Our customers feed edge banders and saws with wood panels by hand, which takes two people and wears them out. We want to sell them a two-axis gantry loader with a vacuum gripper that takes panels off a stack and lays them on the machine's conveyor.

1. Panels: up to 2,440 x 1,220 x 18 mm and 50 kg. Boards down to 800 mm wide come too, and thin sheets whose ends droop.
2. Stack tops lie 250 to 1,100 mm above the floor, the conveyor at 900 mm. Panels move 2.7 m sideways. The truck driver needs something fixed to push the stack against.
3. Four panels a minute. The guides should last 5,000 hours at that rate.
4. From 1.4 m before the panel's centre at put-down to the end of the bay, no post or foot may stand on the floor. The conveyor and an aisle are there.
5. The bay is 6.5 m long, 2.6 m deep and 4.0 m high, with a concrete floor that takes anchors. The whole loader may weigh 1,200 kg, for the customer's fork-lift.
6. Supply: 400 V three-phase with 6.3 kW to spare, and compressed air at 6 bar.
7. Fine wood dust everywhere, all day.
8. The customer fences the bay. We need inputs for his gate switch, an emergency stop on two sides outside the fence, and stop circuits to category 4 of ISO 13849-1.
9. If the compressed air fails, a lifted panel must stay held. If the mains fail, the lifting axis must stay up.
10. Sixty loaders a year, at a works cost of about 40,000 euros each.

# The design

**Reaching over a conveyor from one side**

A 50 kg panel weighs 490 N, and 590 N while it is lifted at 2 m/s². Four a minute leaves 15 s each. At 1.35 m/s and 2 m/s² the 2.7 m run takes 2.7 s, so 5.4 s there and back. Lifting from the lowest stack at 0.75 m/s adds about 3.6 s, and gripping and releasing 2 s. That makes 11 s, so I need no faster axes.

A bridge with a post at each end would be stiffest, but its far post stands where nothing may stand. So the beam overhangs. One post could carry it, yet the overhang then bends that post. I estimate the moving load at 343 kg: carriage, arm and drives 107, ram 83, gripper 103, panel 50. At full reach it hangs 2.1 m beyond the post and puts 7.1 kN·m into it. A single 150 x 150 x 8 post, 1.6 m high, would lean enough to drop the ram another 7 mm. Two posts 1,135 mm apart take the moment as a push and a pull of about 6.2 kN.

The beam is 160 x 160 x 8 tube, 3,850 mm long. With the ram 905 mm in front of its face it both bends (4 mm) and twists (nearly 3 mm at the ram), so the gripper sinks about 7 mm from one end of travel to the other. A 120 x 120 x 8 tube has 2.5 times less stiffness both ways and would sink 17 mm, more than the 15 mm by which I let the vacuum bars float.

At full reach the centre of gravity lies outside the feet. Ballast for a safety of 1.5 would be nearly 300 kg on top of the 950 I tally, over the weight limit, so each of the six feet has holes for two M12 anchors. The posts' rear walls land on the flat top of the sill and bend it at every stroke, hence its 12 mm wall. I estimate a stress range of 66 MPa at the weld against 74 allowed, which is slim and needs testing. Two uprights on the legs, 1,130 mm high, are what the driver pushes the stack against.

**Two slides and what drives them**

The load in front of the traverse rails makes about 2.63 kN·m. The rails are 124 mm apart, so with four blocks on each, a block carries 2.63 / 0.124 / 4 = 5.3 kN. Its share of the weight adds 0.4 kN, but half the trips are made without a panel, so I keep 5.3 as the mean. Size 25 roller blocks are rated at 29.2 kN for 100 km. With a load factor of 1.5 they last (29.2 / 7.95)^(10/3) x 100 = 7,650 km, or 5,900 h at 1.3 km an hour. Two blocks a rail would last a tenth of that. But four blocks only 2.5 mm apart don't share evenly: catalogues then count 0.66 of the rating, which leaves about 1,500 h.

Accelerating 343 kg at 2 m/s² takes 690 N. The 1.5 kW servo through a 10:1 planetary reducer and a 60 mm pinion gives 1,040 N at full speed. Its peak at that speed, 2,600 N, is 78 N·m at the pinion, within the reducer's 90. At low speed the motor could reach 112 N·m there, so its drive limits the current to 7 A, twice the rated, and with it the torque to 89.

For the lift a telescope would save height, but a plain ram and its cable chain reach only 3.53 m, so the simple slide wins. A belt is cheaper than a rack, but if it snaps the ram falls. Ram, gripper and panel weigh 236 kg, or 2,320 N; with 2 m/s² it is 2,790 N. The 3 kW servo on a 15:1 worm reducer gives 3,170 N at a 72 mm pinion. The drive limits the peak to the reducer's 150 N·m, 4,170 N. I don't rely on the worm to lock: holding takes 2,320 x 0.036 / 15 = 5.6 N·m at the motor, and its spring brake has 12.

**Straight guides on welded tube**

At sixty a year, sawn tube and laser-cut plate in S235, welded and painted, beat any casting. But welded tube is not straight, and rails follow what they are screwed to. Each rail and rack therefore lies on a 30 mm steel seat with a ground shoulder. On the ram the seats are welded on, stress relieved, straightened and then ground. Doing that to a beam of nearly four metres means hiring a large portal machine for each one. The cost aim rules it out: the beam's seats come in seven lengths and are bedded from a straight fixture on steel-filled epoxy, with the screws going on into the tube.

**Holding a leaky board**

Three bars, 1,200 x 100 mm, lie across the panel with 87 foam-ringed openings each. An opening of 682 mm² holds 12.3 N at -18 kPa. A full panel covers 207 of them, and the 144 spread evenly about its centre hold 1,770 N, three times the 590 N. Each opening breathes through a 1.5 mm hole, which leaks about 0.7 m³/h when uncovered. A full panel leaves 54 open, some 38 m³/h. Simple ejectors use about as much compressed air as they draw, and 0.63 m³ a minute takes some 4 kW of compressor; a side channel blower does it with 1.5 kW.

The blower could stand on the floor, but then a 50 mm hose has to go through both cable chains. I put it on the gripper and accept about 21 kg more on both axes. A 10 micron filter keeps dust out of it.

Each bar hangs on two sprung hangers 840 mm apart, with enough play for either end to rise alone when a narrow board lies under one end. Two cups, their lips 2 mm below the foam, carry the drooping end of a thin sheet. They draw on the blower's manifold through tubes of 4 mm bore, since on ejectors they would let go when the compressed air fails. With 7,700 mm² each holds 139 N at -18 kPa, and a whole 3 mm sheet weighs about 66 N. Bare, each leaks some 5 m³/h. A feeler bar 30 mm below the foam reports the panel before contact.

To release, an air cylinder moves a poppet that opens the bars to the room and shuts off the blower, which then draws through an intake filter. A pilot-operated check valve traps the cylinder's air, so the vent stays shut if the supply fails.

The gripper frame is slotted 60 x 60 aluminium profile, so hangers and brackets need no machined beams. The bars are sawn from an extrusion of their own, whose thick corners take the screws.

**Lines, assembly, service**

Eight lines leave the cabinet through post and beam and enter the traverse chain, each in its own cell, with power and signals on separate tiers. Blower cable, air, signals and earth go on through a second chain to ram and gripper.

The frame is anchored first, then the beam is bolted and pinned, blocks slid on, and carriage, arm and ram added. Slots under both drives set the mesh, and the lift has a jack screw for it. The gripper's frame and bars are built on a bench; blower, valve and hoses follow once it hangs on the ram. Every guide block has a grease nipple that can be reached without dismantling.

**Check against the brief**

- Panels: the drives carry 50 kg. Grip on raw chipboard, on 800 mm boards (much more leakage) and on thin sheets is to be tested. Against the stack stops an 800 mm board has only 45 openings evenly about its centre, 550 N for the 390 it needs; I still have to work out stops further forward for narrow boards.
- Heights and run: met; the suction face works from 190 to 1,340 mm (asked: 250 to 1,100), over 3,030 mm (2,700). Stack stops fitted.
- Four a minute: met by calculation, 11 s of 15. Guide life: missed on the traverse, 1,500 h of 5,000; it needs blocks rated at 43 kN or more. The lift's guides are still to be calculated.
- Clear floor: met; the last foot ends 1.6 m before the panel's centre (1.4).
- Bay: met, with a panel on: 5.7 x 2.2 x 3.5 m in 6.5 x 2.6 x 4.0. Mass: met; 950 kg of 1,200 by my rough tally of pieces.
- Supply: met; the ratings add up to 1.5 + 3 + 1.5 + 0.24 = 6.2 kW at 400 V, and the two axes take turns, which leaves room for losses. Air at 6 bar.
- Dust: wipers and filters fitted, to be tested.
- Stops: buttons on the cabinet's outer side and behind the outer post, and a gate socket. The relays are category 4; the whole circuit isn't shown to be, as nothing reports a welded contactor back to the safety relay. Mirror contacts must be added for that, then the whole circuit is to be calculated and tested.
- Air failure: check valve fitted, to be tested; the two cups draw on the blower too, so by calculation thin sheets stay held as well. How well the cups catch a drooping end, and what they leak when bare, is to be tested. Mains failure: met by calculation; the lift brake holds twice the load.
- Cost: not costed; the 40,000 euros have to be checked against quotes. Stock tube, bought drives and bedded seats serve it.

Two more weak spots remain. If the blower stops, the panel falls; only the fence covers that, and its gate can be opened while a panel hangs inside. Before release the gate needs a lock that stays shut until the gripper is empty, and the cabinet a safe output to work it. That need is missed: I still have to work out which signals prove the gripper empty, as its vacuum switches aren't safety switches, and where the relay goes, as both rails in the cabinet are full. The model has neither the lock nor its output. And an axis that overruns at full speed trips its limit 100 mm (traverse) or 25 mm (lift) before the buffer. Even at peak torque that is too short to stop the carriage, or a loaded ram on its way down, so the buffers take the rest. I must first work out whether their rating covers it. That needs a test too.

design.py (build123d, millimetres) builds the pieces and their assembly, and ends with product, the parts list, where each made piece names the folder of its shop programs. Its other words: bodies: what moves as one, the first standing still; joins: how the copies of a body hold; joints: a tree, each at 0 in the pose drawn; stops: copies that meet at the end of a range; loops: pins that close a linkage; couples: gears, screws, belts and cables; springs: their two ends; cables: drawn only; order: each copy with the way it comes from, and how far; show: about six seconds of the product at work; stands: false if it is held, hung or bolted down; mounted: what a wall, door or bench holds; carries: the load of its use; yearly: how many are made in a year; spec: the ratings, loads, sizes and flows of such a product; drives: what moves each axis; tools: tool points with their payload; unit: two parts of one bought reducer or screw. Part 1 of 6:

FILE: design.py
"""Two-axis cantilever gantry that loads wood panels with a vacuum gripper."""
from functools import cache
from math import acos, copysign, cos, degrees, pi, radians, sin, tan

from build123d import *


RIGHT, LEFT, BACK, FRONT, UP, DOWN = (1, 0, 0), (-1, 0, 0), (0, 1, 0), (0, -1, 0), (0, 0, 1), (0, 0, -1)
ON, UNDER = (Align.CENTER, Align.CENTER, Align.MIN), (Align.CENTER, Align.CENTER, Align.MAX)

# Metric fasteners and ISO 228 pipe threads
PITCH = {4: 0.7, 5: 0.8, 6: 1, 8: 1.25, 10: 1.5, 12: 1.75, 16: 2}
CORE = {4: 3.3, 5: 4.2, 6: 5, 8: 6.8, 10: 8.5, 12: 10.2, 16: 14}
CLEAR = {4: 4.5, 5: 5.5, 6: 6.6, 8: 9, 10: 11, 12: 13.5, 16: 17.5}
HEAD = {4: 7, 5: 8.5, 6: 10, 8: 13, 10: 16, 12: 18, 16: 24}
SOCKET = {4: 3, 5: 4, 6: 5, 8: 6, 10: 8, 12: 10, 16: 14}
SINK = {5: 10, 6: 11, 8: 15}
G18, G14, G1, G114, G2 = (9.73, 0.907), (13.16, 1.337), (33.25, 2.309), (41.91, 2.309), (59.61, 2.309)
DOWEL_D, SHELF_DOWEL_D, STOP_DOWEL_D, DOWEL_L, DOWEL_SEAT = 10, 8, 8, 30, 8  # ISO 8752 spring pins, 0.5 larger before they are driven in
VENT_D, CABLE_HOLE = 6, 50

# Frame. A tube is width, height, wall and corner radius
LEG, SILL, POST, TIE = (120, 80, 4, 8), (200, 80, 12, 16), (150, 150, 8, 12), (150, 150, 6, 10)
BEAM, ARM, RAM = (160, 160, 8, 12), (150, 150, 6, 10), (150, 150, 4, 10)
CAP_T, CAP_LAND, PLATE_T = 4, 2, 18
FOOT_W, FOOT_L, FOOT_T, FOOT_TOE, FOOT_HOLE_Y, ANCHORS, ANCHOR_D = 130, 200, 20, 64, 24, (64, 40), 14
LEVEL_SCREW_L, RIB_L, RIB_H, RIB_T, RIB_FLAT, RIB_GAUGE = 100, 60, 70, 8, 8, 104
LEG_XS, LEG_L, FRAME_Y = (-1870, -705, 70), 1770, 75
POST_XS, TIE_Z, STACK_STOP_L = (-1235, -100), 1140, 1026
BASE_Z, BASE_TOP = FOOT_T + LEG[1] / 2, FOOT_T + LEG[1]
SILL_X0, SILL_X1 = LEG_XS[0] - LEG[0] / 2, LEG_XS[-1] + LEG[0] / 2
SILL_FRONT = FRAME_Y - POST[1] / 2 + POST[2] - SILL[3]  # the posts' front walls close on the sill's flat top
SILL_Y, SILL_BACK = SILL_FRONT + SILL[0] / 2, SILL_FRONT + SILL[0]
STACK_STOP_Y = FRAME_Y - POST[1] / 2 - LEG[1] / 2
PAD_L, PAD_W, PAD_BOLTS, PAD_BORE = 240, 170, (204, 104), 70  # room for an 8 mm fillet weld all round, and for a wrench beside it

# Beam
BEAM_L, BEAM_X, BEAM_Z = 3850, 385, 1820
BEAM_FRONT, BEAM_BACK = FRAME_Y - BEAM[0] / 2, FRAME_Y + BEAM[0] / 2
BEAM_LOW, BEAM_TOP = BEAM_Z - BEAM[1] / 2, BEAM_Z + BEAM[1] / 2
POST_TOP = BEAM_LOW - 2 * PLATE_T
# The ram's seats are sunk into welded flats, once the ram is stress relieved and straight within 1. The beam is too long for that: its seats are roughed loose,
# in lengths, and bedded from a straight fixture on steel-filled epoxy, which takes up the tube's bow and twist; the screws go through into the tube
SEAT_W, SEAT_T, SEAT_END, SEAT_JOINT = 30, 9.5, BEAM_L / 2 - 10, 30
DATUM_W, DATUM_H = 3.5, 2.5  # the shoulder that each rail, rack and leading row of blocks lies against
RELIEF_W, RELIEF_DEPTH = 2.5, 0.5  # for the grinding wheel's corner
BEAM_OUTLET_X = 40

# Size 25 profile rails
RAIL_W, RAIL_H, RAIL_WAIST, RAIL_PITCH, RAIL_SINK = 23, 22, 16.6, 60, 9
BLOCK_H, BLOCK_W, BLOCK_CAP_W, BLOCK_GAP, BLOCK_THREAD = 40, 48, 46.5, 5.5, 8
X_BLOCK, Z_BLOCK = (97.5, 65.5, (35, 35)), (104.6, 78.6, (50, 35))  # roller block and long ball block: length, steel body, holes
GREASE_Z, GREASE_THREAD = 30, 7.5  # M6 grease ports in the face and the sides of each end cap
# Grease nipples M6, DIN 71412 A and C: flats, height of the hexagon, height at which the head leaves it, lean of the head, its foot
STRAIGHT_GREASER, ANGLE_GREASER, GREASER_THREAD, GREASER_TURN = (7, 3, 3, 0, 0), (9, 12.5, 8, 90, 4.5), 5.5, 15
X_RAIL_L, X_RAIL_GAUGE, Z_RAIL_L, Z_RAIL_GAUGE = 3660, 124, 1800, 110

# Racks: module, teeth, side, screws, size of screws and pins, depth of the counterbore, lengths
X_RACK, Z_RACK = (2, 594, 24, 30, 6, 7, 3), (3, 190, 29, 16, 8, 8.5, 2)
PRESSURE_ANGLE, BACKLASH = 20, 0.15
# Pinions: module, teeth, face, length, hub, bore, recess for the end washer, key width, keyway top
X_PINION, Z_PINION = (2, 30, 26, 51, 45, 22, 10, 6, 13.8), (3, 24, 32, 37, 50, 28, 4, 8, 17.3)
X_PINION_R, Z_PINION_R = X_PINION[0] * X_PINION[1] / 2, Z_PINION[0] * Z_PINION[1] / 2
END_WASHER_D, END_WASHER_T, LOCK_WASHER_T, PINION_RECESS_D, PINION_FILLET, KEYWAY_R = 36, 4, 0.8, 38, 0.9, 0.5
X_RACK_Y, X_RACK_Z = BEAM_FRONT + BEAM[3], BEAM_TOP + SEAT_T
X_DRIVE_Y = X_RACK_Y + X_RACK[2] - X_RACK[0] + X_PINION_R

# Travel, stops and sensors
CARRIAGE_X, TRAVERSE, LIFT = -1120, (-110, 3120), (-300, 900)
STOP_L, STOP_W, STOP_HOLES, STOP_SINK, BUFFER_D, BUFFER_L, BUFFER_STUD = 70, 45, (34, 56), 9, 45, 20, 12
STOP_DOWEL_X, STOP_DOWEL_GAUGE = 45, 28
STOP_PAD = (90, 60, 10)  # spreads a stop's load over the ram's wall
FLAG_L, FLAG_W, FLAG_T, FLAG_HOLES = 140, 20, 8, 80
X_LIMIT, Z_LIMIT = 100, 25  # this far before a buffer, just past the working stroke, a flag trips the drive's limit input
SENSOR_D, SENSOR_L, SENSOR_TAIL, SENSOR_GAP, SENSOR_HOLE = 18, 70, 12, 5, 18.5

# Carriage and arm
CARRIAGE_W, CARRIAGE_H, CARRIAGE_T = 400, 230, 25
X_BLOCK_PITCH, X_BLOCK_COUNT = 100, 4  # on each rail; the arm's moment puts 5.3 kN on each block
ARM_Z, ARM_L, ARM_HOLE = 1835, 670, 90
FLANGE_L, FLANGE_W, FLANGE_BOLTS, FLANGE_DOWEL = 240, 200, (200, 75), 38
DRIVE_PLATE_T, DRIVE_PLATE_BACK, DRIVE_SCREW_XS, MESH_SLOT = 20, 91, (-175, -105, -35, 35, 105, 175), 4
GUARD_T, GUARD_GAP, X_GUARD_H, X_GUARD_SCREW_XS, Z_GUARD_SIDE = 2, 4, 64, (-150, 0, 150), 140
X_SENSORS = ((-100, 47), (170, 47), (130, 73))  # left limit, right limit, home
X_SEAT_Y = BEAM_FRONT - SEAT_T
CARRIAGE_BACK = X_SEAT_Y - BLOCK_H
CARRIAGE_FRONT, CARRIAGE_TOP = CARRIAGE_BACK - CARRIAGE_T, ARM_Z + CARRIAGE_H / 2
ARM_ROOT, ARM_TOP = CARRIAGE_FRONT - PLATE_T, ARM_Z + ARM[1] / 2
HEAD_BACK = ARM_ROOT - ARM_L
HEAD_FRONT = HEAD_BACK - PLATE_T
HEAD_SPAN_X, HEAD_SPAN_Z, Z_BLOCK_ZS, Z_STRIKER = (-110, 260), (-158, 180), (-120, 130), -30
HUB_AT, HUB_HOLES, HUB_SIZE = 330, 130, (30, 150, 18)  # sensor hub on the arm

# Servos: flange, body length, encoder cap diameter and height, pilot, bolt circle, shaft diameter and length
X_SERVO, Z_SERVO = (100, 135, 96, 45, 95, 115, 19, 40), (130, 187, 90, 35, 110, 145, 22, 55)
SERVO_FLANGE_T, SERVO_PLUG, SERVO_PLUG_Z, SERVO_JOURNAL = 12, 40, 80, 25
BRAKE_LS = {X_SERVO: 25, Z_SERVO: 36}
HOOD_W, HOOD_Y, HOOD_ZS, HOOD_R, HOOD_T = 60, 184, (10, 222), 24, 2  # over the lift servo's plugs
# Planetary reducer, size 90
PLANET_SIDE, PLANET_L, PLANET_PILOT, PLANET_PCD, PLANET_SHOULDER, PLANET_SHAFT, X_RATIO = 90, 115, 80, 100, 8, 40, 10
# Worm reducer, size 75
WORM_CENTRES, WORM_W, WORM_HALF, WORM_NOSE, WORM_FLANGE_Z, WORM_HUB, WORM_FEET, Z_RATIO = 75, 112, 86, 119, 165, 120, (64, 120), 15
WORM_FACE, WORM_BOSS, WORM_PCD = 54, 95, 115  # its side flanges
OIL_PLUG_AT, OIL_PLUG_D, OIL_PLUG_L = (-87, -22), 40, 10
LIFT_COLLAR_D, LIFT_COLLAR_T, LIFT_THREAD_L, LIFT_KEYS, KEY_H, KEY_DEPTH = 40, 6, 18, ((-16, 28, (1, -1)), (50, 50, (1,))), 7, 4  # DIN 6885 keys: place, length, sides

# Ram
RAM_L, Z_RAIL_Z, Z_DRIVE_Z, Z_DRIVE_X = 1925, 1640, 1880, CARRIAGE_X + 189
Z_SEAT_Y = HEAD_FRONT - BLOCK_H
RAM_BACK = Z_SEAT_Y - SEAT_T
RAM_Y, RAM_FRONT = RAM_BACK - RAM[1] / 2, RAM_BACK - RAM[1]
RAM_LEFT, RAM_RIGHT = CARRIAGE_X - RAM[0] / 2, CARRIAGE_X + RAM[0] / 2
Z_RACK_Y = RAM_BACK - RAM[3]
Z_DRIVE_Y = Z_RACK_Y - Z_RACK[2] + Z_RACK[0] - Z_PINION_R
SHELF_W, SHELF_L, SHELF_T, SHELF_SCREW_XS, SHELF_DOWEL_SPAN = 128, 255, 15, (-34, 0, 34), 106
SHELF_Z = Z_DRIVE_Z - WORM_HALF - SHELF_T
GUSSET_ROOT, GUSSET_TIP, GUSSET_FLAT, GUSSET_EYE, GUSSET_SCREWS = 95, 45, 100, (98, 40, 40), (35, 75)
JACK_Z, JACK_L = 1850, 70
SENSOR_ARM, SENSOR_ARM_XS, SENSOR_ARM_Y, SENSOR_ARM_HOLE = (45, 4), (-1200, -890), -1050, 27
SENSOR_ARM_SCREWS, Z_SENSOR_XS = (-980, -915), (-1172, -1118)  # the sensors stand three diameters apart, so that neither disturbs the other

# Energy chains: links, hinges in the bend, sag of each link in degrees
X_CHAIN, Z_CHAIN = (38, 7, 0.4), (29, 6, 0.4)
LINK_PITCH, LINK_H, LINK_W, LINK_WALL, LINK_PLAY, STUD_D = 66, 60, 97, 5, 0.3, 20
LINK_SEAT, LINK_HOLE_X, LINK_HOLES = 31, 39, 40
CELL_PITCH, CELL_TIER, DIVIDER_T = 19.6, 9, 2  # a shelf and three dividers give each line a cell of 17.6 x 23
X_CHAIN_START, X_CHAIN_END = (447, 213, 1911), (-1254, 213, 2231)
Z_CHAIN_START, Z_CHAIN_END = (-1252, -660, 2168), (-1252, -906, 2234)
TRAY_XS, TRAY_W, TRAY_H, TRAY_T = (300, 2300), 110, 36, 2
TRAY_BRACKET_XS, TRAY_BRACKET, TRAY_BRACKET_HOLES = (350, 980, 1610, 2240), (110, 100, 60), (35, 80)
TRAY_Z, BRACKET_T = X_CHAIN_START[2] - LINK_SEAT - TRAY_T, 4
X_MAST_W, X_MAST_T, X_MAST_FOOT, X_MAST_TOP, X_MAST_HOLES = 66, 6, 55, 115, (36, 38)
Z_MAST, Z_MAST_HOLES, Z_MAST_HOLE_Y = (105, 40, 450), (15, 45, 75, 105), 26
TRUNKING, TRUNKING_ZS, TRUNKING_SCREW_ZS = (80, 60, 2), (1010, 2130), (1080, 1570, 2060)

# Gripper frame: 60 x 60 profile with two slots 8 a side
MEMBER, MEMBER_XS, MEMBER_GAUGE, MEMBER_TOP = 60, (-2060, 10), 704, 632
SLOT_PITCH, SLOT_OPEN, SLOT_LIP, SLOT_WIDE, SLOT_DEEP = 30, 8.2, 2.2, 16.5, 9
MEMBER_BORE, CAP_PEG_D, CAP_PEG_L, CAP_PEG_LEAD = 6.8, 5.8, 10, 1  # the pegs of the end caps stand clear in the profile's bores
CAP_RIB_D, CAP_RIB_W, CAP_RIBS = 6.84, 0.4, 4  # only their crush ribs grip, 7.1 across before they are driven in
MEMBER_YS, MEMBER_Z = (RAM_Y - MEMBER_GAUGE / 2, RAM_Y + MEMBER_GAUGE / 2), MEMBER_TOP - MEMBER / 2
CENTRE_W, CENTRE_T, DECK_T, DECK_EDGE = 300, 15, 12, 25
CENTRE_WASHER = (13, 24, 2.5)  # ISO 7089, between the lock nuts and the aluminium centre plate
BLOWER_DECK, VALVE_DECK = (-1385, 190), (-455, 370)  # middle and width
RAM_FOOT, DECK_TOP = MEMBER_TOP + CENTRE_T, MEMBER_TOP + DECK_T
RAM_Z = RAM_FOOT + PLATE_T

# Vacuum bars
BAR_XS, BAR_Y, BAR_Z, BAR_L, BAR_W, BAR_H = (-1715, -715, -220), -935, 475, 1160, 100, 50
BAR_WALL, BAR_LAND, BAR_LAND_T, BAR_CAP_T, BAR_CAP_HOLES = 4, 22, 16, 20, (86, 37)
FOAM_T, FOAM_HOLE, RESTRICTOR, SUCTION_GRID = 10, (32, 22, 5), 1.5, (39, 28, 29, 3)  # each opening holds 12 N at -18 kPa
BAR_GROOVE, BAR_GROOVE_Z = (1, 3), 30
BAR_TOP, SPIGOT_Y = BAR_Z + BAR_H, -1460
GASKET_T, GASKET_GAP = 1, 0.8
ROUND_FLANGE_D, ROUND_FLANGE_T, ROUND_FLANGE_HOLES = 98, 6, (44, 72)
HOSE_D, HOSE_BORE, AIR_BORE, TAIL_L, SPIGOT_L, HOSE_GRIP, HOSE_BEND = 50, 40, 34, 40, 58, 36, 70

# Sprung hangers
HANGER_SPAN, FLOAT, HANGER_W, HANGER_T, HANGER_SCREW_X, HANGER_SINK = 840, 15, 90, 18, 28, 6
BARREL_SPIGOT, BARREL_FLARE, BARREL_RIM, BARREL_D, BARREL_WAIST, BARREL_L, BARREL_PCD, KNOB_Z = 40, 72, 14, 56, 46, 45, 56, -30
BELL_D, BELL_SKIRT, BELL_SHOULDER, NECK_D, NECK_PLAY, SPRING_POCKET, BELL_THREAD_L = 72, 24, 44, 36, 2.6, 28, 22
BUSH, BUSH_PRESS, PLUNGER_L = (16.6, 22, 22, 28, 3), 0.07, 90  # bore, outside, length, flange, flange thickness
PLUNGER_D = 16  # the play of plunger and neck lets either end of a bar rise by the whole float alone
SPRING_D, SPRING_WIRE, SPRING_COILS, SPRING_FREE = 25, 2.5, 8, 78
HANGER_YS = (RAM_Y - HANGER_SPAN / 2, RAM_Y + HANGER_SPAN / 2)
HANGER_REACH = (HANGER_SPAN - MEMBER_GAUGE) / 2
PLUNGER_TOP = MEMBER_TOP + HANGER_T + BUSH[4]
SPRING_Z, BARREL_ROOF = PLUNGER_TOP - PLUNGER_L, HANGER_T - BUSH[2]
SPRING_L = MEMBER_TOP + BARREL_ROOF - SPRING_Z

# Blower, manifold, filter and changeover valve
BLOWER_AT, BLOWER_R, BLOWER_W, BLOWER_MOTOR_L, BLOWER_MOTOR_R = (-1490, -1000, 815), 170, 170, 265, 82
BLOWER_PORT, BLOWER_FEET, BLOWER_FOOT_X, BLOWER_FOOT_T, BLOWER_OUTLET = (215, 60, -121), (90, 250), 85, 5, 195
SILENCER_D, SILENCER_L, SILENCER_NECK = 88, 195, 50
MANIFOLD_D, MANIFOLD_WALL, MANIFOLD_XS, MANIFOLD_Y, MANIFOLD_Z, BRANCH_L = 60, 4, (-1760, -350), -1170, 690, 220
NIPPLES, NIPPLE_ZS, REDUCER_T = ((MANIFOLD_XS[0], -1000), (-1000, MANIFOLD_Y), (-395, MANIFOLD_Y)), (16, 72), 8
MANIFOLD_PLUG_T = 18
HOSE_TOPS, HOSE_RADII = ((895, 835), (885, 885), (885, 885)), ((215, 80), (150, 115), (130, 115))
PIPE_CLAMP_XS, PIPE_CLAMP, PIPE_CLAMP_HOLES, PIPE_CLAMP_GAP = (-1312, -560), (30, 121), 94, 0.8  # DIN 3015-1, group 7
VALVE_AT, VALVE_L, VALVE_SIDE, CHAMBER_D, CHAMBER_L, VALVE_STROKE = (-490, -915), 130, 100, 70, 70, 46
VALVE_Z, FILTER_PORT, IDLE_PORT, VALVE_FEET = DECK_TOP + VALVE_SIDE / 2, 50, 100, (60, 80)
COVER_T, COVER_HOLES, SPACER_L, POPPET_D, POPPET_STEM = 18, 80, 15, 54, 16
POPPET_SEAL_D, POPPET_SEAL_T, POPPET_SEAL_SHUT = 44, 3, 2.5  # 50 Shore A, free and as the cylinder presses it
CYLINDER_SIDE, CYLINDER_L, CYLINDER_HOLES, CYLINDER_ROD, CYLINDER_NOSE, CYLINDER_STROKE = 47, 94, 32.5, 12, 7, 50  # ISO 21287, bore 32
SPARE_STROKE = (CYLINDER_STROKE - VALVE_STROKE) / 2  # the poppet seats before the piston reaches either end
POPPET_T = CHAMBER_L - VALVE_STROKE - 2 * POPPET_SEAL_SHUT
POPPET_L = COVER_T + SPACER_L - CYLINDER_NOSE - SPARE_STROKE + POPPET_SEAL_SHUT + POPPET_T
IDLE_VALVE_D, IDLE_VALVE_L, INTAKE_D, INTAKE_L = 56, 90, 76, 80
PILOT_D, PILOT_H, PILOT_Z, PILOT_REACH = 15, 30, 16, 18  # check valve and branch on the cylinder
FILTER_SOCKET_L, FILTER_D, FILTER_H, FILTER_INLET_Z = 22, 150, 140, 73
STAND_T, STAND_SCREW_XS = 12, (-28, 0, 28)
JUNCTION_GLANDS, JUNCTION_GLAND_L, JUNCTION_GLAND_Z = ((-29, 15), (-3, 20), (27, 20)), 20, 22  # one M12 and two M16: place, flats
BOX_STAND, BOX_STAND_AT, JUNCTION_BOX, JUNCTION_Z = (80, 385), (-1015, -1100), (80, 190, 40), 270
MAST_STAND, MAST_STAND_AT, SWITCH_Z, SWITCH_XS, ISLAND_Z, ISLAND_HOLES = (90, 470), (-316, -800), 445, (-30, 0, 30), 255, 70
MAST_HUB_Z, PRESSURE_PORT, PRESSURE_SWITCH_L = 365, (42, -16, 8.5), 45

# Two cups that carry a thin sheet's end, their plungers at the stop with the lips 2 under the foam; and the panel feeler
CUP_X, CUP_OFFSET, CUP_Z, CUP_D, CUP_H, CUP_STROKE = 28, 36, BAR_Z - FOAM_T - 2, 105, 32, 35
STEM_D, STEM_END_D, STEM_L, SLEEVE_D, SLEEVE_L, SLEEVE_Z = 13, 17, 165, 20, 60, 565  # the stem's ends pass through the sleeve's nuts
CUP_BRACKET, CUP_BRACKET_XS, CUP_BRACKET_Z, CUP_BRACKET_SCREWS, CUP_SLOT = (60, 38), (-80, 130), 592, (-60, -15), 80
CUP_PORT_XS, CUP_BOSS_D, CUP_BOSS_ZS = (-470, -510), 18, (24, 40)  # where the cups draw on the manifold
FEELER_X, FEELER_Z, FEELER, FEELER_ROD_D, FEELER_ROD_L, FEELER_STROKE = -1550, 435, (20, 1020, 10), 12, 315, 50
GUIDE_W, GUIDE_NOSE, GUIDE_SCREW_X, GUIDE_GRIP, GUIDE_PLAY, COLLAR_D, COLLAR_H = 60, 14, 17, 42, 0.5, 28, 11
GUIDE_LAND, GUIDE_WAIST, GUIDE_RELIEF = 10, 2.5, 7  # a short land in a slot, so that either end of the feeler rises by its whole stroke alone
FEELER_PLATE, FEELER_PLATE_HOLES, FEELER_SLOT_AT, FEELER_SENSOR_Z = (36, 165, 8), ((-8, -14), (8, -14)), 86, 680

# Control cabinet
CABINET_W, CABINET_D, CABINET_H, CABINET_T, CABINET_Y = 600, 250, 1020, 2, 27
CABINET_X = POST_XS[0] - POST[0] / 2 - CABINET_W / 2
CABINET_SCREW_ZS, CABINET_OUTLET_Z = (250, 600, 950), 1050
DOOR_W, DOOR_H, DOOR_D, DOOR_Z, DOOR_LAP, DOOR_GAP, DOOR_FOAM, DOOR_SWING = 560, 878, 18, 578, 25, 4, 6, 130
DOOR_X, DOOR_Y = CABINET_X + 12, CABINET_Y - CABINET_T - DOOR_GAP - DOOR_D
HINGE_D, HINGE_L, HINGE_SPAN, LOCK_X, PANEL_HOLE = 12, 60, 640, 225, 22.3
PEG_D, PEG_L, PEG_X, PEG_GAP = 10, 30, -200, 2
HINGE_X, HINGE_Y = DOOR_X - DOOR_W / 2 - HINGE_D / 2, CABINET_Y - CABINET_T - HINGE_D / 2
PANEL_W, PANEL_H, PANEL_T, PANEL_HOLES, STANDOFF_L = 480, 800, 4, (440, 760), 20
PANEL_Y = CABINET_Y + CABINET_D - CABINET_T - STANDOFF_L - PANEL_T
EARTH_AT, EARTH_STUD_L, LUG_Z, LUG_L, POST_EARTH_Z = (150, -375, 0), 12, 2.7, 22, 200
DIN_ZS, DIN_L, DIN_SCREWS, DUCT_ZS, DUCT = (20, -200), 450, 430, (130, -90, -310), (40, 40)  # TS 35 rails and wire ducts
# Gear on the mounting plate: width, height, depth, and where each stands
SERVO_DRIVE, SERVO_DRIVE_XS, RESISTOR, RESISTOR_XS, DRIVE_ROW_Z, DRIVE_HOLES = (85, 170, 180), (-60, 60), (50, 170, 60), (-170, 170), 270, 186
RAIL_GEAR = {"Supply breaker": ((36, 85, 70), 0, (-191,)), "Power supply": ((63, 125, 113), 0, (-136,)), "Circuit protector": ((36, 90, 98), 0, (-81,)),
             "Safety relay": ((45, 100, 115), 0, (-38,)), "Guard relay": ((24, 100, 115), 0, (0,)), "PLC": ((150, 90, 83), 0, (90,)), "Motor protector": ((45, 90, 80), 0, (194,)),
             "Main breaker": ((72, 85, 70), 1, (-174,)), "Contactor": ((45, 80, 90), 1, (-113, -66, 94)),
             "Drive breaker": ((54, 85, 70), 1, (-14, 42)), "Terminal strip": ((96, 60, 62), 1, (168,))}
SIDE_Y, FAN_Z, ISOLATOR_Z, TOUCH_Z, STOP_BUTTON_Z = 145, 260, 620, 900, 760
RESET_Y, SOCKET_XS, SOCKET_D = SIDE_Y + 65, (-130, -80, -30), 16  # sockets for the guard, the outside stops and the line
STATION, STATION_AT, STATION_HOLES, STATION_ENTRY = (68, 68, 53), (-20, 1350), 84, 14  # second stop button, behind the outer post
FAN_SIDE, FAN_HOLES, GRILLE_T, EXHAUST_Z, ISOLATOR_HOLES, TOUCH_HOLES = 120, 105, 12, 1045, 48, (170, 110)
GLAND_AT, REGULATOR_AT, AIR_INLET_AT = (-200, 140), (200, 900), (200, 1050)
GLANDS = {25: (GLAND_AT, 30, 32), 16: (AIR_INLET_AT, 22, 22)}  # thread: place, flats of gland and nut

# Lines through the traverse chain: diameter, colour, place across the chain
TRUNK = {"x power": (11, "#e08a28 plastic", -32), "x encoder": (7, "#b9b060 plastic", -22), "z power": (12, "#e08a28 plastic", -12),
         "z encoder": (7, "#b9b060 plastic", -2), "blower": (10, "#e0a850 plastic", 8), "air": (8, "#e0a850 plastic", 18), "signal": (9, "black rubber", 27),
         "earth": (5, "green plastic", 35)}
LIFT_LANES = {"blower": 14, "air": 2, "signal": -10, "earth": -20}  # places across the lift chain
UPPER_TIER = ("x encoder", "z encoder", "air", "signal")  # the shelf keeps these from the power lines
BUNDLE_R, BUNDLE_BEND = 14, 55


# ---------------------------------------------------------------- features

def place(at=(0, 0, 0), z=UP, x=None):
    """The place whose z and x point the given ways."""
    return Plane(origin=at, z_dir=z, x_dir=x or (BACK if abs(tuple(z)[0]) > 0.9 else RIGHT)).location


def spin(angle):
    return Rot(0, 0, angle)


def grid(dx, dy, x=0, y=0, z=0):
    """The corners of a rectangle about (x, y); a side of 0 gives two points."""
    return [(x + a, y + b, z) for a in sorted({-dx / 2, dx / 2}) for b in sorted({-dy / 2, dy / 2})]


def circle(d, count, z=0, start=45, y=0):
    return [(d / 2 * cos(radians(start + k * 360 / count)), y + d / 2 * sin(radians(start + k * 360 / count)), z) for k in range(count)]


def row(pitch, count):
    return [(k - (count - 1) / 2) * pitch for k in range(count)]


def lifted(points, z):
    return [(p[0], p[1], z) for p in points]


def bosses(points, way, d, length, mode=Mode.ADD):
    with Locations(*[place(p, way) for p in points]):
        Cylinder(d / 2, length, align=ON, mode=mode)


def holes(points, way, d, depth):
    bosses(points, way, d, depth, Mode.SUBTRACT)


def blind_threads(points, way, size, depth):
    """Tapped holes, drilled three pitches deeper than the thread."""
    holes(points, way, size, depth)
    holes(points, way, CORE[size], depth + 3 * PITCH[size])


def counterbores(points, way, size, through, sink):
    holes(points, way, CLEAR[size], through)
    holes(points, way, SINK[size], sink)


def slab(xs, ys, zs, mode=Mode.ADD):
    with Locations((min(xs), min(ys), min(zs))):
        Box(abs(xs[1] - xs[0]), abs(ys[1] - ys[0]), abs(zs[1] - zs[0]), align=Align.MIN, mode=mode)


def about(size, middle=0):
    return middle - size / 2, middle + size / 2


def tube_section(tube, plane=Plane.XY):
    w, h, wall, r = tube
    with BuildSketch(plane) as section:
        RectangleRounded(w, h, r)
        RectangleRounded(w - 2 * wall, h - 2 * wall, r - wall, mode=Mode.SUBTRACT)
    return section.sketch


def bent_angle(a, b, t, plane=Plane.XY):
    """Sheet bent square at an inside radius of one thickness: its heel is the origin, its legs run along x and y."""
    with BuildSketch(plane) as section:
        Polygon((0, 0), (a, 0), (a, t), (t, t), (t, b), (0, b), align=None)
        fillet(section.vertices().sort_by_distance((t, t, 0))[0], t)
        fillet(section.vertices().sort_by_distance((0, 0, 0))[0], 2 * t)
    return section.sketch


def bent_channel(w, h, t, plane=Plane.XY):
    """Sheet bent to a U: its back lies on y = 0."""
    with BuildSketch(plane) as section:
        with Locations((0, h)):
            RectangleRounded(w, 2 * h, 2 * t)
            RectangleRounded(w - 2 * t, 2 * h - 2 * t, t, mode=Mode.SUBTRACT)
            Rectangle(w, h, align=(Align.CENTER, Align.MIN), mode=Mode.SUBTRACT)
    return section.sketch


def half_section(*points):
    """Half the section of a round piece, from (diameter, z) points."""
    with BuildSketch(Plane.XZ) as section:
        Polygon(*[(d / 2, z) for d, z in points], align=None)
    return section.sketch


def hexagon(flats, z=0):
    with BuildSketch(Plane.XY.offset(z)) as section:
        RegularPolygon(flats / 2, 6, major_radius=False)
    return section.sketch


def rounded(w, h, r, x=0, y=0, z=0):
    with BuildSketch(Plane.XY.offset(z)) as outline:
        with Locations((x, y)):
            RectangleRounded(w, h, r)
    return outline.sketch


def slots(points, length, width, angle=0, plane=Plane.XY):
    with BuildSketch(plane) as cut:
        with Locations(*[p[:2] for p in points]):
            SlotCenterToCenter(length, width, rotation=angle)
    return cut.sketch


@cache
def ring(bore, d, length):
    with BuildPart() as part:
        Cylinder(d / 2, length, align=ON)
        Hole(bore / 2)
    return part.part


O = [(0, 0, 0)]

# ---------------------------------------------------------------- hole patterns that two pieces share

def rail_holes(length):
    return row(RAIL_PITCH, length // RAIL_PITCH)


def grease_ports(length, steel):
    """Those of a guide block, by end and side; side 0 is the end's face."""
    faces = {(end, 0): place((end * length / 2, 0, GREASE_Z), (end, 0, 0)) for end in (-1, 1)}
    return faces | {(end, side): place((end * (length + steel) / 4, side * BLOCK_CAP_W / 2, GREASE_Z), (0, side, 0), (end, 0, 0)) for end in (-1, 1) for side in (-1, 1)}


def rack_length(rack):
    return pi * rack[0] * rack[1]


def rack_holes(rack):
    return row(rack_length(rack) / rack[3], rack[3])


def rack_dowels(rack):
    """Two in each length, between its outer screws."""
    length, pitch = rack_length(rack) / rack[6], rack_length(rack) / rack[3]
    return [x for middle in row(length, rack[6]) for x in about(length - 2 * pitch, middle)]


def rack_hole_y(rack):
    return rack[4] + 3


FLANGE_HOLES = [(x, y, 0) for x in about(FLANGE_BOLTS[0]) for y in row(FLANGE_BOLTS[1], 3)]
FLANGE_DOWELS = [(s * FLANGE_BOLTS[0] / 2, s * FLANGE_DOWEL, 0) for s in (-1, 1)]
X_BLOCKS = [p for x in row(X_BLOCK_PITCH, X_BLOCK_COUNT) for p in grid(0, X_RAIL_GAUGE, x, BEAM_Z - ARM_Z)]
X_BLOCK_HOLES = [p for x, y, _ in X_BLOCKS for p in grid(*X_BLOCK[2], x, y, CARRIAGE_T)]
Z_BLOCKS = [(x, z) for x in about(Z_RAIL_GAUGE) for z in Z_BLOCK_ZS]
Z_BLOCK_HOLES = [p for x, z in Z_BLOCKS for p in grid(*Z_BLOCK[2][::-1], x, z)]
X_DATUM, Z_DATUM = BEAM_Z - ARM_Z + (X_RAIL_GAUGE + BLOCK_W) / 2, -(Z_RAIL_GAUGE + BLOCK_W) / 2
X_STOPS = [(CARRIAGE_X + end + s * (CARRIAGE_W / 2 + BUFFER_L), s) for end, s in zip(TRAVERSE, (-1, 1))]
Z_STOPS = [(ARM_Z + Z_STRIKER + STOP_L - LIFT[0] + BUFFER_L, 1), (ARM_Z + Z_STRIKER - LIFT[1] - BUFFER_L, -1)]
STOP_DOWELS = grid(0, STOP_DOWEL_GAUGE, STOP_DOWEL_X)
BEAM_STOP_DOWELS = [(x + s * a - BEAM_X, -BEAM[0] / 2, b) for x, s in X_STOPS for a, b, _ in STOP_DOWELS]
CARRIAGE_STOP_DOWELS = [(s * (CARRIAGE_W / 2 - a), BEAM_Z - ARM_Z + b, 0) for s in (-1, 1) for a, b, _ in STOP_DOWELS]
HEAD_STOP_DOWELS = [(b, Z_STRIKER + a, 0) for a, b, _ in STOP_DOWELS]
BEAM_RACK_DOWELS = [(x, X_RACK_Y + rack_hole_y(X_RACK) - FRAME_Y, BEAM[1] / 2) for x in rack_dowels(X_RACK)]
RAM_RACK_DOWELS = [(RAM[0] / 2, Z_RACK_Y - rack_hole_y(Z_RACK) - RAM_Y, Z_RAIL_Z - RAM_Z + z) for z in rack_dowels(Z_RACK)]
X_TRIPS = (TRAVERSE[0] + X_LIMIT, TRAVERSE[1] - X_LIMIT, 0)
X_FLAGS = [(CARRIAGE_X + x + trip + s * FLAG_L / 2, X_DRIVE_Y + y) for (x, y), trip, s in zip(X_SENSORS, X_TRIPS, (-1, 1, 1))]
Z_SENSOR_Z = SHELF_Z - SENSOR_ARM_HOLE
Z_FLAGS = [(x, Z_SENSOR_Z - end + s * (FLAG_L / 2 - Z_LIMIT)) for x, end, s in zip(Z_SENSOR_XS, LIFT, (1, -1))]
SHELF_SCREWS = ([(Z_DRIVE_X + x, SHELF_Z + SHELF_T / 2) for x in SHELF_SCREW_XS]
                + [(Z_DRIVE_X + (SHELF_W - SHELF_T) / 2, SHELF_Z - z) for z in GUSSET_SCREWS])
SHELF_DOWELS = grid(SHELF_DOWEL_SPAN, 0, z=SHELF_T / 2)
HEAD_DOWELS = grid(SHELF_DOWEL_SPAN, 0, Z_DRIVE_X - CARRIAGE_X, SHELF_Z + SHELF_T / 2 - ARM_Z)
DRIVE_SLOTS = [(x, CARRIAGE_BACK - CARRIAGE_T / 2 - X_DRIVE_Y, DRIVE_PLATE_T) for x in DRIVE_SCREW_XS]
X_MAST_AT = (X_CHAIN_END[0] - X_MAST_W / 2, X_DRIVE_Y + DRIVE_PLATE_BACK, CARRIAGE_TOP + DRIVE_PLATE_T)
Z_MAST_Z = Z_CHAIN_END[2] - Z_MAST[2]
Z_MASTS = [(RAM_LEFT, Z_CHAIN_START[1] + LINK_SEAT, Z_MAST_Z), (RAM_LEFT, Z_CHAIN_END[1] + LINK_SEAT, Z_MAST_Z + LINK_PITCH - 2 * LINK_HOLE_X)]
HANGER_HOLES = [(s * HANGER_SCREW_X, HANGER_REACH + s * SLOT_PITCH / 2, HANGER_T) for s in (-1, 1)]
GUIDE_BACK = HANGER_REACH - MEMBER / 2
GUIDE_HOLES = [(s * GUIDE_SCREW_X, -GUIDE_NOSE, s * SLOT_PITCH / 2) for s in (-1, 1)]
SUCTION_HOLES = [(x, y, 0) for x in row(SUCTION_GRID[0], SUCTION_GRID[2]) for y in row(SUCTION_GRID[1], SUCTION_GRID[3])]
PANEL_SCREWS = [p for z in (*DIN_ZS, *DUCT_ZS) for p in grid(DIN_SCREWS, 0, y=z)]
DRIVE_SCREWS = [p for x in (*SERVO_DRIVE_XS, *RESISTOR_XS) for p in grid(0, DRIVE_HOLES, x, DRIVE_ROW_Z)]


def deck_holes(width, both_slots=False):
    gauges = (MEMBER_GAUGE - SLOT_PITCH, MEMBER_GAUGE + SLOT_PITCH)[:1 + both_slots]
    return [p for gauge in gauges for p in grid(width - 2 * DECK_EDGE, gauge)]


def stand_holes(at, x=0, y=0, z=0):
    return [(at[0] + dx - x, at[1] + STAND_T / 2 - y, z) for dx in STAND_SCREW_XS]


# ---------------------------------------------------------------- frame

def vented_tube(tube, length):
    with BuildPart() as part:
        extrude(tube_section(tube), length)
        holes([(0, -tube[1] / 2, length / 2)], BACK, VENT_D, tube[2])  # weld vent
    return part.part


def tube_cap(tube):
    with BuildPart() as cap:
        extrude(rounded(tube[0] - 2 * CAP_LAND, tube[1] - 2 * CAP_LAND, tube[3] - CAP_LAND), CAP_T)
    return cap.part


def make_leg():
    return vented_tube(LEG, LEG_L)


def make_sill():
    return vented_tube(SILL, SILL_X1 - SILL_X0)


def make_stack_stop():
    return vented_tube(LEG, STACK_STOP_L)


def make_tie():
    return vented_tube(TIE, POST_XS[1] - POST_XS[0] - POST[0])


def make_outer_post():
    """Carries the second stop button, and leads its cable up into the beam."""
    x, z = -STATION_AT[0], STATION_AT[1] - BASE_TOP
    with BuildPart() as post:
        extrude(tube_section(POST), POST_TOP - BASE_TOP)
        holes([(x, -POST[1] / 2, z)], BACK, STATION_ENTRY, POST[2])
        holes([(x, -POST[1] / 2, h) for h in about(STATION_HOLES, z)], BACK, 4, POST[2])
    return post.part


def make_inner_post():
    """Carries the cabinet, and leads its cables up into the beam."""
    with BuildPart() as post:
        extrude(tube_section(POST), POST_TOP - BASE_TOP)
        holes([(-POST[0] / 2, 0, CABINET_OUTLET_Z - BASE_TOP)], RIGHT, CABLE_HOLE, POST[2])
        holes([(-POST[0] / 2, 0, z - BASE_TOP) for z in CABINET_SCREW_ZS], RIGHT, 8, POST[2])
        holes([(-POST[0] / 2, 0, POST_EARTH_Z - BASE_TOP)], RIGHT, 6, POST[2])  # the frame's earth screw
    return post.part


def make_leg_cap():
    return tube_cap(LEG)


def make_sill_cap():
    return tube_cap(SILL)


def make_beam_cap():
    return tube_cap(BEAM)


def make_ram_cap():
    return tube_cap(RAM)


def make_foot_plate():
    with BuildPart() as foot:
        extrude(rounded(FOOT_W, FOOT_L, 5, y=FOOT_TOE - FOOT_L / 2), FOOT_T)
        holes([(0, FOOT_HOLE_Y, 0)], UP, 16, FOOT_T)
        holes(grid(ANCHORS[0], 0, y=ANCHORS[1]), UP, ANCHOR_D, FOOT_T)  # for M12 floor anchors
    return foot.part


def make_foot_rib():
    with BuildPart() as rib:
        with BuildSketch():
            Polygon((0, 0), (RIB_L, 0), (RIB_L, RIB_FLAT), (RIB_FLAT, RIB_H), (0, RIB_H), align=None)
        extrude(amount=RIB_T / 2, both=True)
    return rib.part


def joint_plate(bolt_hole):
    with BuildPart() as plate:
        extrude(rounded(PAD_L, PAD_W, 5), PLATE_T)
        holes(O, UP, PAD_BORE, PLATE_T)
        holes(grid(*PAD_BOLTS), UP, bolt_hole, PLATE_T)
        holes(grid(PAD_BOLTS[0], 0), UP, DOWEL_D, PLATE_T)
    return plate.part


def make_post_plate():
    return joint_plate(CLEAR[12])


def make_beam_pad():
    return joint_plate(12)


def make_beam():
    half, wall = BEAM[0] / 2, BEAM[2]
    with BuildPart() as beam:
        extrude(tube_section(BEAM, Plane.YZ), BEAM_L / 2, both=True)
        holes([(x, -half, z) for x in rail_holes(X_RAIL_L) for z in about(X_RAIL_GAUGE)], BACK, 6, wall)
        holes([(x, X_RACK_Y + rack_hole_y(X_RACK) - FRAME_Y, half) for x in rack_holes(X_RACK)], DOWN, X_RACK[4], wall)
        holes([(x + s * h - BEAM_X, -half, 0) for x, s in X_STOPS for h in STOP_HOLES], BACK, 8, wall)
        holes([p for x, y in X_FLAGS for p in grid(FLAG_HOLES, 0, x - BEAM_X, y - FRAME_Y, half)], DOWN, 4, wall)
        holes([(x - BEAM_X, half, TRAY_Z - z - BEAM_Z) for x in TRAY_BRACKET_XS for z in TRAY_BRACKET_HOLES], FRONT, 6, wall)
        holes(BEAM_STOP_DOWELS, BACK, STOP_DOWEL_D, wall)
        holes(BEAM_RACK_DOWELS, DOWN, X_RACK[4], wall)
        holes([(x - BEAM_X, 0, -half) for x in POST_XS], UP, CABLE_HOLE, wall)
        holes([(x - BEAM_X, half, 0) for x in (POST_XS[0], BEAM_OUTLET_X)], FRONT, CABLE_HOLE, wall)  # to draw the cables in, and their outlet
    return beam.part


def seat(span, xs, size, y=0, pins=(), pin_d=0):
    with BuildPart() as strip:
        slab(span, about(SEAT_W), (0, SEAT_T))
        slab(span, (-SEAT_W / 2, DATUM_W - SEAT_W / 2), (SEAT_T, SEAT_T + DATUM_H))
        slab(span, (DATUM_W - SEAT_W / 2, DATUM_W + RELIEF_W - SEAT_W / 2), (SEAT_T - RELIEF_DEPTH, SEAT_T), Mode.SUBTRACT)
        holes([(x, y, 0) for x in xs if span[0] < x < span[1]], UP, size, SEAT_T)
        if pins:
            holes([(x, y, 0) for x in pins if span[0] < x < span[1]], UP, pin_d, SEAT_T)
    return strip.part


def seat_hole_y(rack):
    return rack_hole_y(rack) + DATUM_W - SEAT_W / 2


def rack_seat(rack, hole, lengths=1):
    return seat(about(round(rack_length(rack) / lengths)), rack_holes(rack), hole, seat_hole_y(rack), rack_dowels(rack), rack[4])


def make_beam_rail_seat():
    return seat((-SEAT_END, SEAT_JOINT), rail_holes(X_RAIL_L), CLEAR[6])


def make_outer_rail_seat():
    return seat((SEAT_JOINT, SEAT_END), rail_holes(X_RAIL_L), CLEAR[6])


def make_beam_rack_seat():
    return rack_seat(X_RACK, CLEAR[X_RACK[4]], X_RACK[6])


def make_ram_rail_seat():
    return seat(about(Z_RAIL_L), rail_holes(Z_RAIL_L), 6)


def make_ram_rack_seat():
    return rack_seat(Z_RACK, Z_RACK[4])


def stop_block(sole):
    """Holds a buffer in its end, or strikes one with it."""
    with BuildPart() as block:
        slab((0, STOP_L), about(STOP_W), (sole, STOP_W))
        counterbores([(x, 0, STOP_W) for x in STOP_HOLES], DOWN, 8, STOP_W, STOP_SINK)
        holes(STOP_DOWELS, UP, STOP_DOWEL_D, STOP_W)
        blind_threads([(0, 0, STOP_W / 2 + 1)], RIGHT, 8, BUFFER_STUD + 3)
    return block.part


def make_stop_block():
    return stop_block(0)


def make_ram_stop():
    return stop_block(STOP_PAD[2])


def make_stop_pad():
    length, width, t = STOP_PAD
    with BuildPart() as pad:
        slab((0, length), about(width), (0, t))
        holes([(x, 0, 0) for x in STOP_HOLES], UP, 8, t)
        holes(STOP_DOWELS, UP, STOP_DOWEL_D, t)
    return pad.part


def make_sensor_flag():
    with BuildPart() as flag:
        Box(FLAG_L, FLAG_W, FLAG_T, align=ON)
        holes(grid(FLAG_HOLES, 0), UP, CLEAR[4], FLAG_T)
    return flag.part


def make_chain_tray():
    with BuildPart() as tray:
        extrude(bent_channel(TRAY_W, TRAY_H, TRAY_T, Plane.YZ), TRAY_XS[1] - TRAY_XS[0])
        holes(grid(0, LINK_HOLES, X_CHAIN_START[0] + LINK_HOLE_X - TRAY_XS[0]), UP, CLEAR[6], TRAY_T)
    return tray.part


def make_tray_bracket():
    with BuildPart() as bracket:
        extrude(bent_angle(*TRAY_BRACKET[:2], BRACKET_T), TRAY_BRACKET[2] / 2, both=True)
        holes([(0, y, 0) for y in TRAY_BRACKET_HOLES], RIGHT, CLEAR[6], BRACKET_T)
    return bracket.part


# ---------------------------------------------------------------- carriage, arm and ram

def make_carriage_plate():
    """The ledge on its back rests on the upper blocks."""
    with BuildPart() as plate:
        extrude(rounded(CARRIAGE_W, CARRIAGE_H, 3, z=-DATUM_H), CARRIAGE_T + DATUM_H)
        slab(about(CARRIAGE_W), (-CARRIAGE_H / 2, X_DATUM), (-DATUM_H, 0), Mode.SUBTRACT)
        holes(CARRIAGE_STOP_DOWELS, UP, STOP_DOWEL_D, CARRIAGE_T)
        counterbores(X_BLOCK_HOLES, DOWN, 6, CARRIAGE_T, CARRIAGE_T - PLATE_T)
        holes(lifted(FLANGE_HOLES, -DATUM_H), UP, 12, CARRIAGE_T + DATUM_H)
        holes(FLANGE_DOWELS, UP, DOWEL_D, CARRIAGE_T)
        holes([(s * (CARRIAGE_W / 2 - x), BEAM_Z - ARM_Z, 0) for s in (-1, 1) for x in STOP_HOLES], UP, 8, CARRIAGE_T)
        blind_threads([(x, CARRIAGE_H / 2, CARRIAGE_T / 2) for x in DRIVE_SCREW_XS], FRONT, 8, 22)
    return plate.part

def make_drive_plate():
    """Its slots set the mesh of the traverse pinion."""
    front = CARRIAGE_FRONT - X_DRIVE_Y
    with BuildPart() as plate:
        extrude(rounded(CARRIAGE_W, DRIVE_PLATE_BACK - front, 5, y=(DRIVE_PLATE_BACK + front) / 2), DRIVE_PLATE_T)
        holes(O, UP, PLANET_PILOT, DRIVE_PLATE_T)
        counterbores(circle(PLANET_PCD, 4), UP, 6, DRIVE_PLATE_T, 6)
        holes([(x, y, 0) for x, y in X_SENSORS], UP, SENSOR_HOLE, DRIVE_PLATE_T)
        holes(grid(X_MAST_HOLES[0], 0, X_MAST_AT[0] - CARRIAGE_X, DRIVE_PLATE_BACK - X_MAST_HOLES[1]), UP, 8, DRIVE_PLATE_T)
        extrude(slots(DRIVE_SLOTS, MESH_SLOT, CLEAR[8], 90), DRIVE_PLATE_T, mode=Mode.SUBTRACT)
        blind_threads([(x, DRIVE_PLATE_BACK, DRIVE_PLATE_T / 2) for x in X_GUARD_SCREW_XS], FRONT, 5, 12)
    return plate.part


X_GUARD_AT = (CARRIAGE_X, X_DRIVE_Y + DRIVE_PLATE_BACK + GUARD_T, BEAM_TOP + GUARD_GAP)
X_GUARD_HOLES = [(x, 0, CARRIAGE_TOP + DRIVE_PLATE_T / 2 - X_GUARD_AT[2]) for x in X_GUARD_SCREW_XS]


def make_traverse_guard():
    """A skirt round the pinion, between drive plate and beam; its wings clear the flags."""
    t, depth = GUARD_T, X_GUARD_AT[1] - X_RACK_Y - SEAT_W + 2
    with BuildPart() as guard:
        extrude(bent_channel(CARRIAGE_W + 3 * t, depth, t, Plane(origin=(0, 0, 0), x_dir=LEFT, z_dir=UP)), X_GUARD_H)
        slab(about(2 * CARRIAGE_W), (-depth, -3 * t), (0, FLAG_T + 1), Mode.SUBTRACT)
        holes(X_GUARD_HOLES, FRONT, CLEAR[5], t)
    return guard.part


def make_lift_guard():
    """A hood over the pinion, between reducer and ram; it is cut back for the rack."""
    t, side, face = GUARD_T, Z_GUARD_SIDE, Z_DRIVE_X - WORM_FACE
    depth, low, rack = face - RAM_RIGHT - GUARD_GAP, face - RAM_RIGHT - SEAT_T - Z_RACK[2] - GUARD_GAP, Z_RACK_Y - SEAT_W - GUARD_GAP - Z_DRIVE_Y
    with BuildPart() as guard:
        extrude(bent_channel(side, depth, t, Plane.YZ), side / 2 - 2 * t, both=True)
        extrude(bent_angle(side / 2, depth, t, Plane(origin=(-side / 2, 0, 0), x_dir=RIGHT, z_dir=FRONT)), side / 2 - 2 * t, both=True)
        with Locations(*grid(0, side, -side / 2)):
            Box(6 * t, 6 * t, depth, align=ON, mode=Mode.SUBTRACT)  # corner reliefs
        slab((rack, side), about(side), (low, depth), Mode.SUBTRACT)
        holes(O, UP, WORM_BOSS + 1, t)
        holes(circle(WORM_PCD, 4, start=22.5), UP, CLEAR[8], t)
    return guard.part


def make_flange():
    """At the root of the arm and the foot of the ram."""
    with BuildPart() as flange:
        extrude(rounded(FLANGE_L, FLANGE_W, 8), PLATE_T)
        holes(O, UP, 110, PLATE_T)
        holes(FLANGE_HOLES, UP, CLEAR[12], PLATE_T)
        holes(FLANGE_DOWELS, UP, DOWEL_D, PLATE_T)
    return flange.part


def make_arm():
    half, wall = ARM[0] / 2, ARM[2]
    with BuildPart() as arm:
        extrude(tube_section(ARM), ARM_L)
        holes([(0, half, z) for z in (ARM_HOLE, ARM_L - ARM_HOLE)], FRONT, CABLE_HOLE, wall)
        holes([(0, half, z) for z in about(HUB_HOLES, HUB_AT)], FRONT, 4, wall)
        holes([(-half, Z_MAST_Z + z - ARM_Z, ARM_ROOT - Z_MASTS[0][1] - Z_MAST_HOLE_Y) for z in Z_MAST_HOLES], RIGHT, 4, wall)
    return arm.part


def make_head_plate():
    """The left blocks lie against its ledge."""
    (x0, x1), (y0, y1) = HEAD_SPAN_X, HEAD_SPAN_Z
    with BuildPart() as plate:
        extrude(rounded(x1 - x0, y1 - y0, 8, (x0 + x1) / 2, (y0 + y1) / 2), PLATE_T + DATUM_H)
        slab((Z_DATUM, x1), (y0, y1), (PLATE_T, PLATE_T + DATUM_H), Mode.SUBTRACT)
        holes(HEAD_STOP_DOWELS, UP, STOP_DOWEL_D, PLATE_T)
        holes(Z_BLOCK_HOLES, UP, CLEAR[6], PLATE_T)
        holes([(0, Z_STRIKER + y, 0) for y in STOP_HOLES], UP, 8, PLATE_T)
        holes([(x - CARRIAGE_X, z - ARM_Z, 0) for x, z in SHELF_SCREWS], UP, CLEAR[8], PLATE_T)
        holes(HEAD_DOWELS, UP, SHELF_DOWEL_D, PLATE_T)
        holes([(Z_DRIVE_X - CARRIAGE_X, JACK_Z - ARM_Z, 0)], UP, 10, PLATE_T)
    return plate.part


def make_shelf():
    """The worm reducer slides on its slots to set the mesh."""
    with BuildPart() as shelf:
        slab(about(SHELF_W), (-SHELF_L, 0), (0, SHELF_T))
        fillet(shelf.edges().filter_by(Axis.Z).group_by(Axis.Y)[0], 3)
        extrude(slots(grid(*WORM_FEET, y=Z_DRIVE_Y - HEAD_FRONT), MESH_SLOT, CLEAR[10], 90), SHELF_T, mode=Mode.SUBTRACT)
        holes([(x - Z_DRIVE_X, SENSOR_ARM_Y + SENSOR_ARM_HOLE - HEAD_FRONT, 0) for x in SENSOR_ARM_SCREWS], UP, 6, SHELF_T)
        blind_threads([(x, 0, SHELF_T / 2) for x in SHELF_SCREW_XS], FRONT, 8, 20)
        holes(SHELF_DOWELS, FRONT, SHELF_DOWEL_D, DOWEL_L / 2 + 3)
    return shelf.part


def make_gusset():
    with BuildPart() as gusset:
        with BuildSketch():
            Polygon((0, 0), (-SHELF_L, 0), (-SHELF_L, -GUSSET_TIP), (-GUSSET_FLAT, -GUSSET_ROOT), (0, -GUSSET_ROOT), align=None)
        extrude(amount=SHELF_T)
        holes([(-GUSSET_EYE[0], -GUSSET_EYE[1], 0)], UP, GUSSET_EYE[2], SHELF_T)
        blind_threads([(0, -y, SHELF_T / 2) for y in GUSSET_SCREWS], LEFT, 8, 20)
    return gusset.part


def make_sensor_arm():
    (leg, t), (x0, x1) = SENSOR_ARM, SENSOR_ARM_XS
    with BuildPart() as arm:
        with BuildSketch(Plane.YZ):
            Polygon((0, 0), (leg, 0), (leg, t), (t, t), (t, leg), (0, leg), align=None)
        extrude(amount=x1 - x0)
        holes([(x - x0, SENSOR_ARM_HOLE, 0) for x in Z_SENSOR_XS], UP, SENSOR_HOLE, t)
        holes([(x - x0, 0, SENSOR_ARM_HOLE) for x in SENSOR_ARM_SCREWS], BACK, CLEAR[6], t)
    return arm.part


def gear_outline(module, teeth):
    """Involute spur teeth, the first on +x."""
    pitch_r, angle = module * teeth / 2, radians(PRESSURE_ANGLE)
    base, root, tip = pitch_r * cos(angle), pitch_r - 1.25 * module, pitch_r + module
    form = max(base, pitch_r - 0.85 * module)

    def half(r):
        roll = acos(base / r)
        return (pi * module / 2 - BACKLASH) / (2 * pitch_r) + tan(angle) - angle - tan(roll) + roll

    def polar(r, a):
        return r * cos(a), r * sin(a)

    radii, step, foot = [form + (tip - form) * k / 4 for k in range(5)], 2 * pi / teeth, half(form) + 0.25 * module / root
    with BuildSketch() as outline:
        with BuildLine():
            for a in (k * step for k in range(teeth)):
                for s in (-1, 1):
                    Spline(*[polar(r, a + s * half(r)) for r in radii])
                    TangentArc(polar(form, a + s * half(form)), polar(root, a + s * foot), tangent=polar(-1, a + s * half(form)))
                ThreePointArc(polar(tip, a - half(tip)), polar(tip, a), polar(tip, a + half(tip)))
                ThreePointArc(polar(root, a + foot), polar(root, a + step / 2), polar(root, a + step - foot))
        make_face()
    return outline.sketch


def pinion(module, teeth, face, length, hub, bore, recess, key, key_top, sides=(1,)):
    with BuildPart() as gear:
        extrude(gear_outline(module, teeth), face)
        revolve(half_section((0, face), (hub, face), (hub, length - 1), (hub - 2, length), (0, length)), Axis.Z)
        revolve(half_section((0, 0), (PINION_RECESS_D, 0), (PINION_RECESS_D, recess), (bore, recess), (bore, length - 1), (bore + 2, length), (0, length)), Axis.Z, mode=Mode.SUBTRACT)
        for s in sides:
            extrude(rounded(key_top, key, KEYWAY_R, s * key_top / 2), length, mode=Mode.SUBTRACT)  # DIN 6885 keyway
        corners = ((hub / 2, face), (PINION_RECESS_D / 2, recess))
        fillet([e for e in gear.edges().filter_by(GeomType.CIRCLE) if (round(e.radius, 2), round(e.arc_center.Z, 2)) in corners], PINION_FILLET)
    return gear.part


def make_traverse_pinion():
    return pinion(*X_PINION)


def make_lift_pinion():
    return pinion(*Z_PINION, sides=LIFT_KEYS[0][2])


LIFT_SEAT_D, LIFT_SHAFT_D = Z_PINION[5] + 0.02, Z_PINION[5] - 0.01  # n6 under the pinion, h6 in the worm wheel
LIFT_SHAFT_ZS = (Z_PINION[6] + 1 - Z_PINION[3], LIFT_COLLAR_T + WORM_HUB - 2)


def make_lift_shaft():
    d, (z0, z1) = LIFT_SHAFT_D, LIFT_SHAFT_ZS
    with BuildPart() as shaft:
        revolve(half_section((0, z0), (LIFT_SEAT_D - 1, z0), (LIFT_SEAT_D, z0 + 0.5), (LIFT_SEAT_D, 0), (LIFT_COLLAR_D, 0), (LIFT_COLLAR_D, LIFT_COLLAR_T),
                             (d, LIFT_COLLAR_T), (d, z1 - 1), (d - 2, z1), (0, z1)), Axis.Z)
        for z, length, sides in LIFT_KEYS:
            for s in sides:
                extrude(slots([(0, z)], length - Z_PINION[7], Z_PINION[7], 90, Plane.YZ.offset(s * (Z_PINION[5] / 2 - KEY_DEPTH))), s * KEY_H, mode=Mode.SUBTRACT)
        for z, way in ((z0, UP), (z1, DOWN)):
            blind_threads([(0, 0, z)], way, 8, LIFT_THREAD_L)
            with Locations(place((0, 0, z), way)):
                Cone(CLEAR[8] / 2, 0, CLEAR[8] * cos(radians(30)), align=ON, mode=Mode.SUBTRACT)  # centre hole
    return shaft.part


def make_end_washer():
    return ring(CLEAR[8], END_WASHER_D, END_WASHER_T)


def make_traverse_chain_mast():
    t, top = X_MAST_T, X_CHAIN_END[2] - LINK_SEAT - X_MAST_AT[2]
    with BuildPart() as mast:
        with BuildSketch(Plane.YZ) as section:
            Polygon((-X_MAST_FOOT, 0), (0, 0), (0, top - t), (X_MAST_TOP, top - t), (X_MAST_TOP, top), (-t, top), (-t, t), (-X_MAST_FOOT, t), align=None)
            for corner, r in (((0, 0), 2 * t), ((-t, top), 2 * t), ((-t, t), t), ((0, top - t), t)):
                fillet(section.vertices().sort_by_distance((*corner, 0))[0], r)
        extrude(amount=X_MAST_W / 2, both=True)
        holes(grid(X_MAST_HOLES[0], 0, y=-X_MAST_HOLES[1]), UP, CLEAR[8], t)
        holes(grid(0, LINK_HOLES, X_MAST_W / 2 - LINK_HOLE_X, X_CHAIN_END[1] - X_MAST_AT[1], top), DOWN, CLEAR[6], t)
    return mast.part


def make_lift_chain_mast():
    """One on the arm, one on the ram."""
    with BuildPart() as mast:
        extrude(bent_angle(Z_MAST[1], Z_MAST[0], BRACKET_T), Z_MAST[2])
        holes([(Z_MAST_HOLE_Y, 0, z) for z in Z_MAST_HOLES], BACK, CLEAR[4], BRACKET_T)
        holes([(0, y, Z_MAST[2] - LINK_PITCH + LINK_HOLE_X) for y in about(LINK_HOLES, RAM_LEFT - Z_CHAIN_END[0])], RIGHT, CLEAR[6], BRACKET_T)
    return mast.part
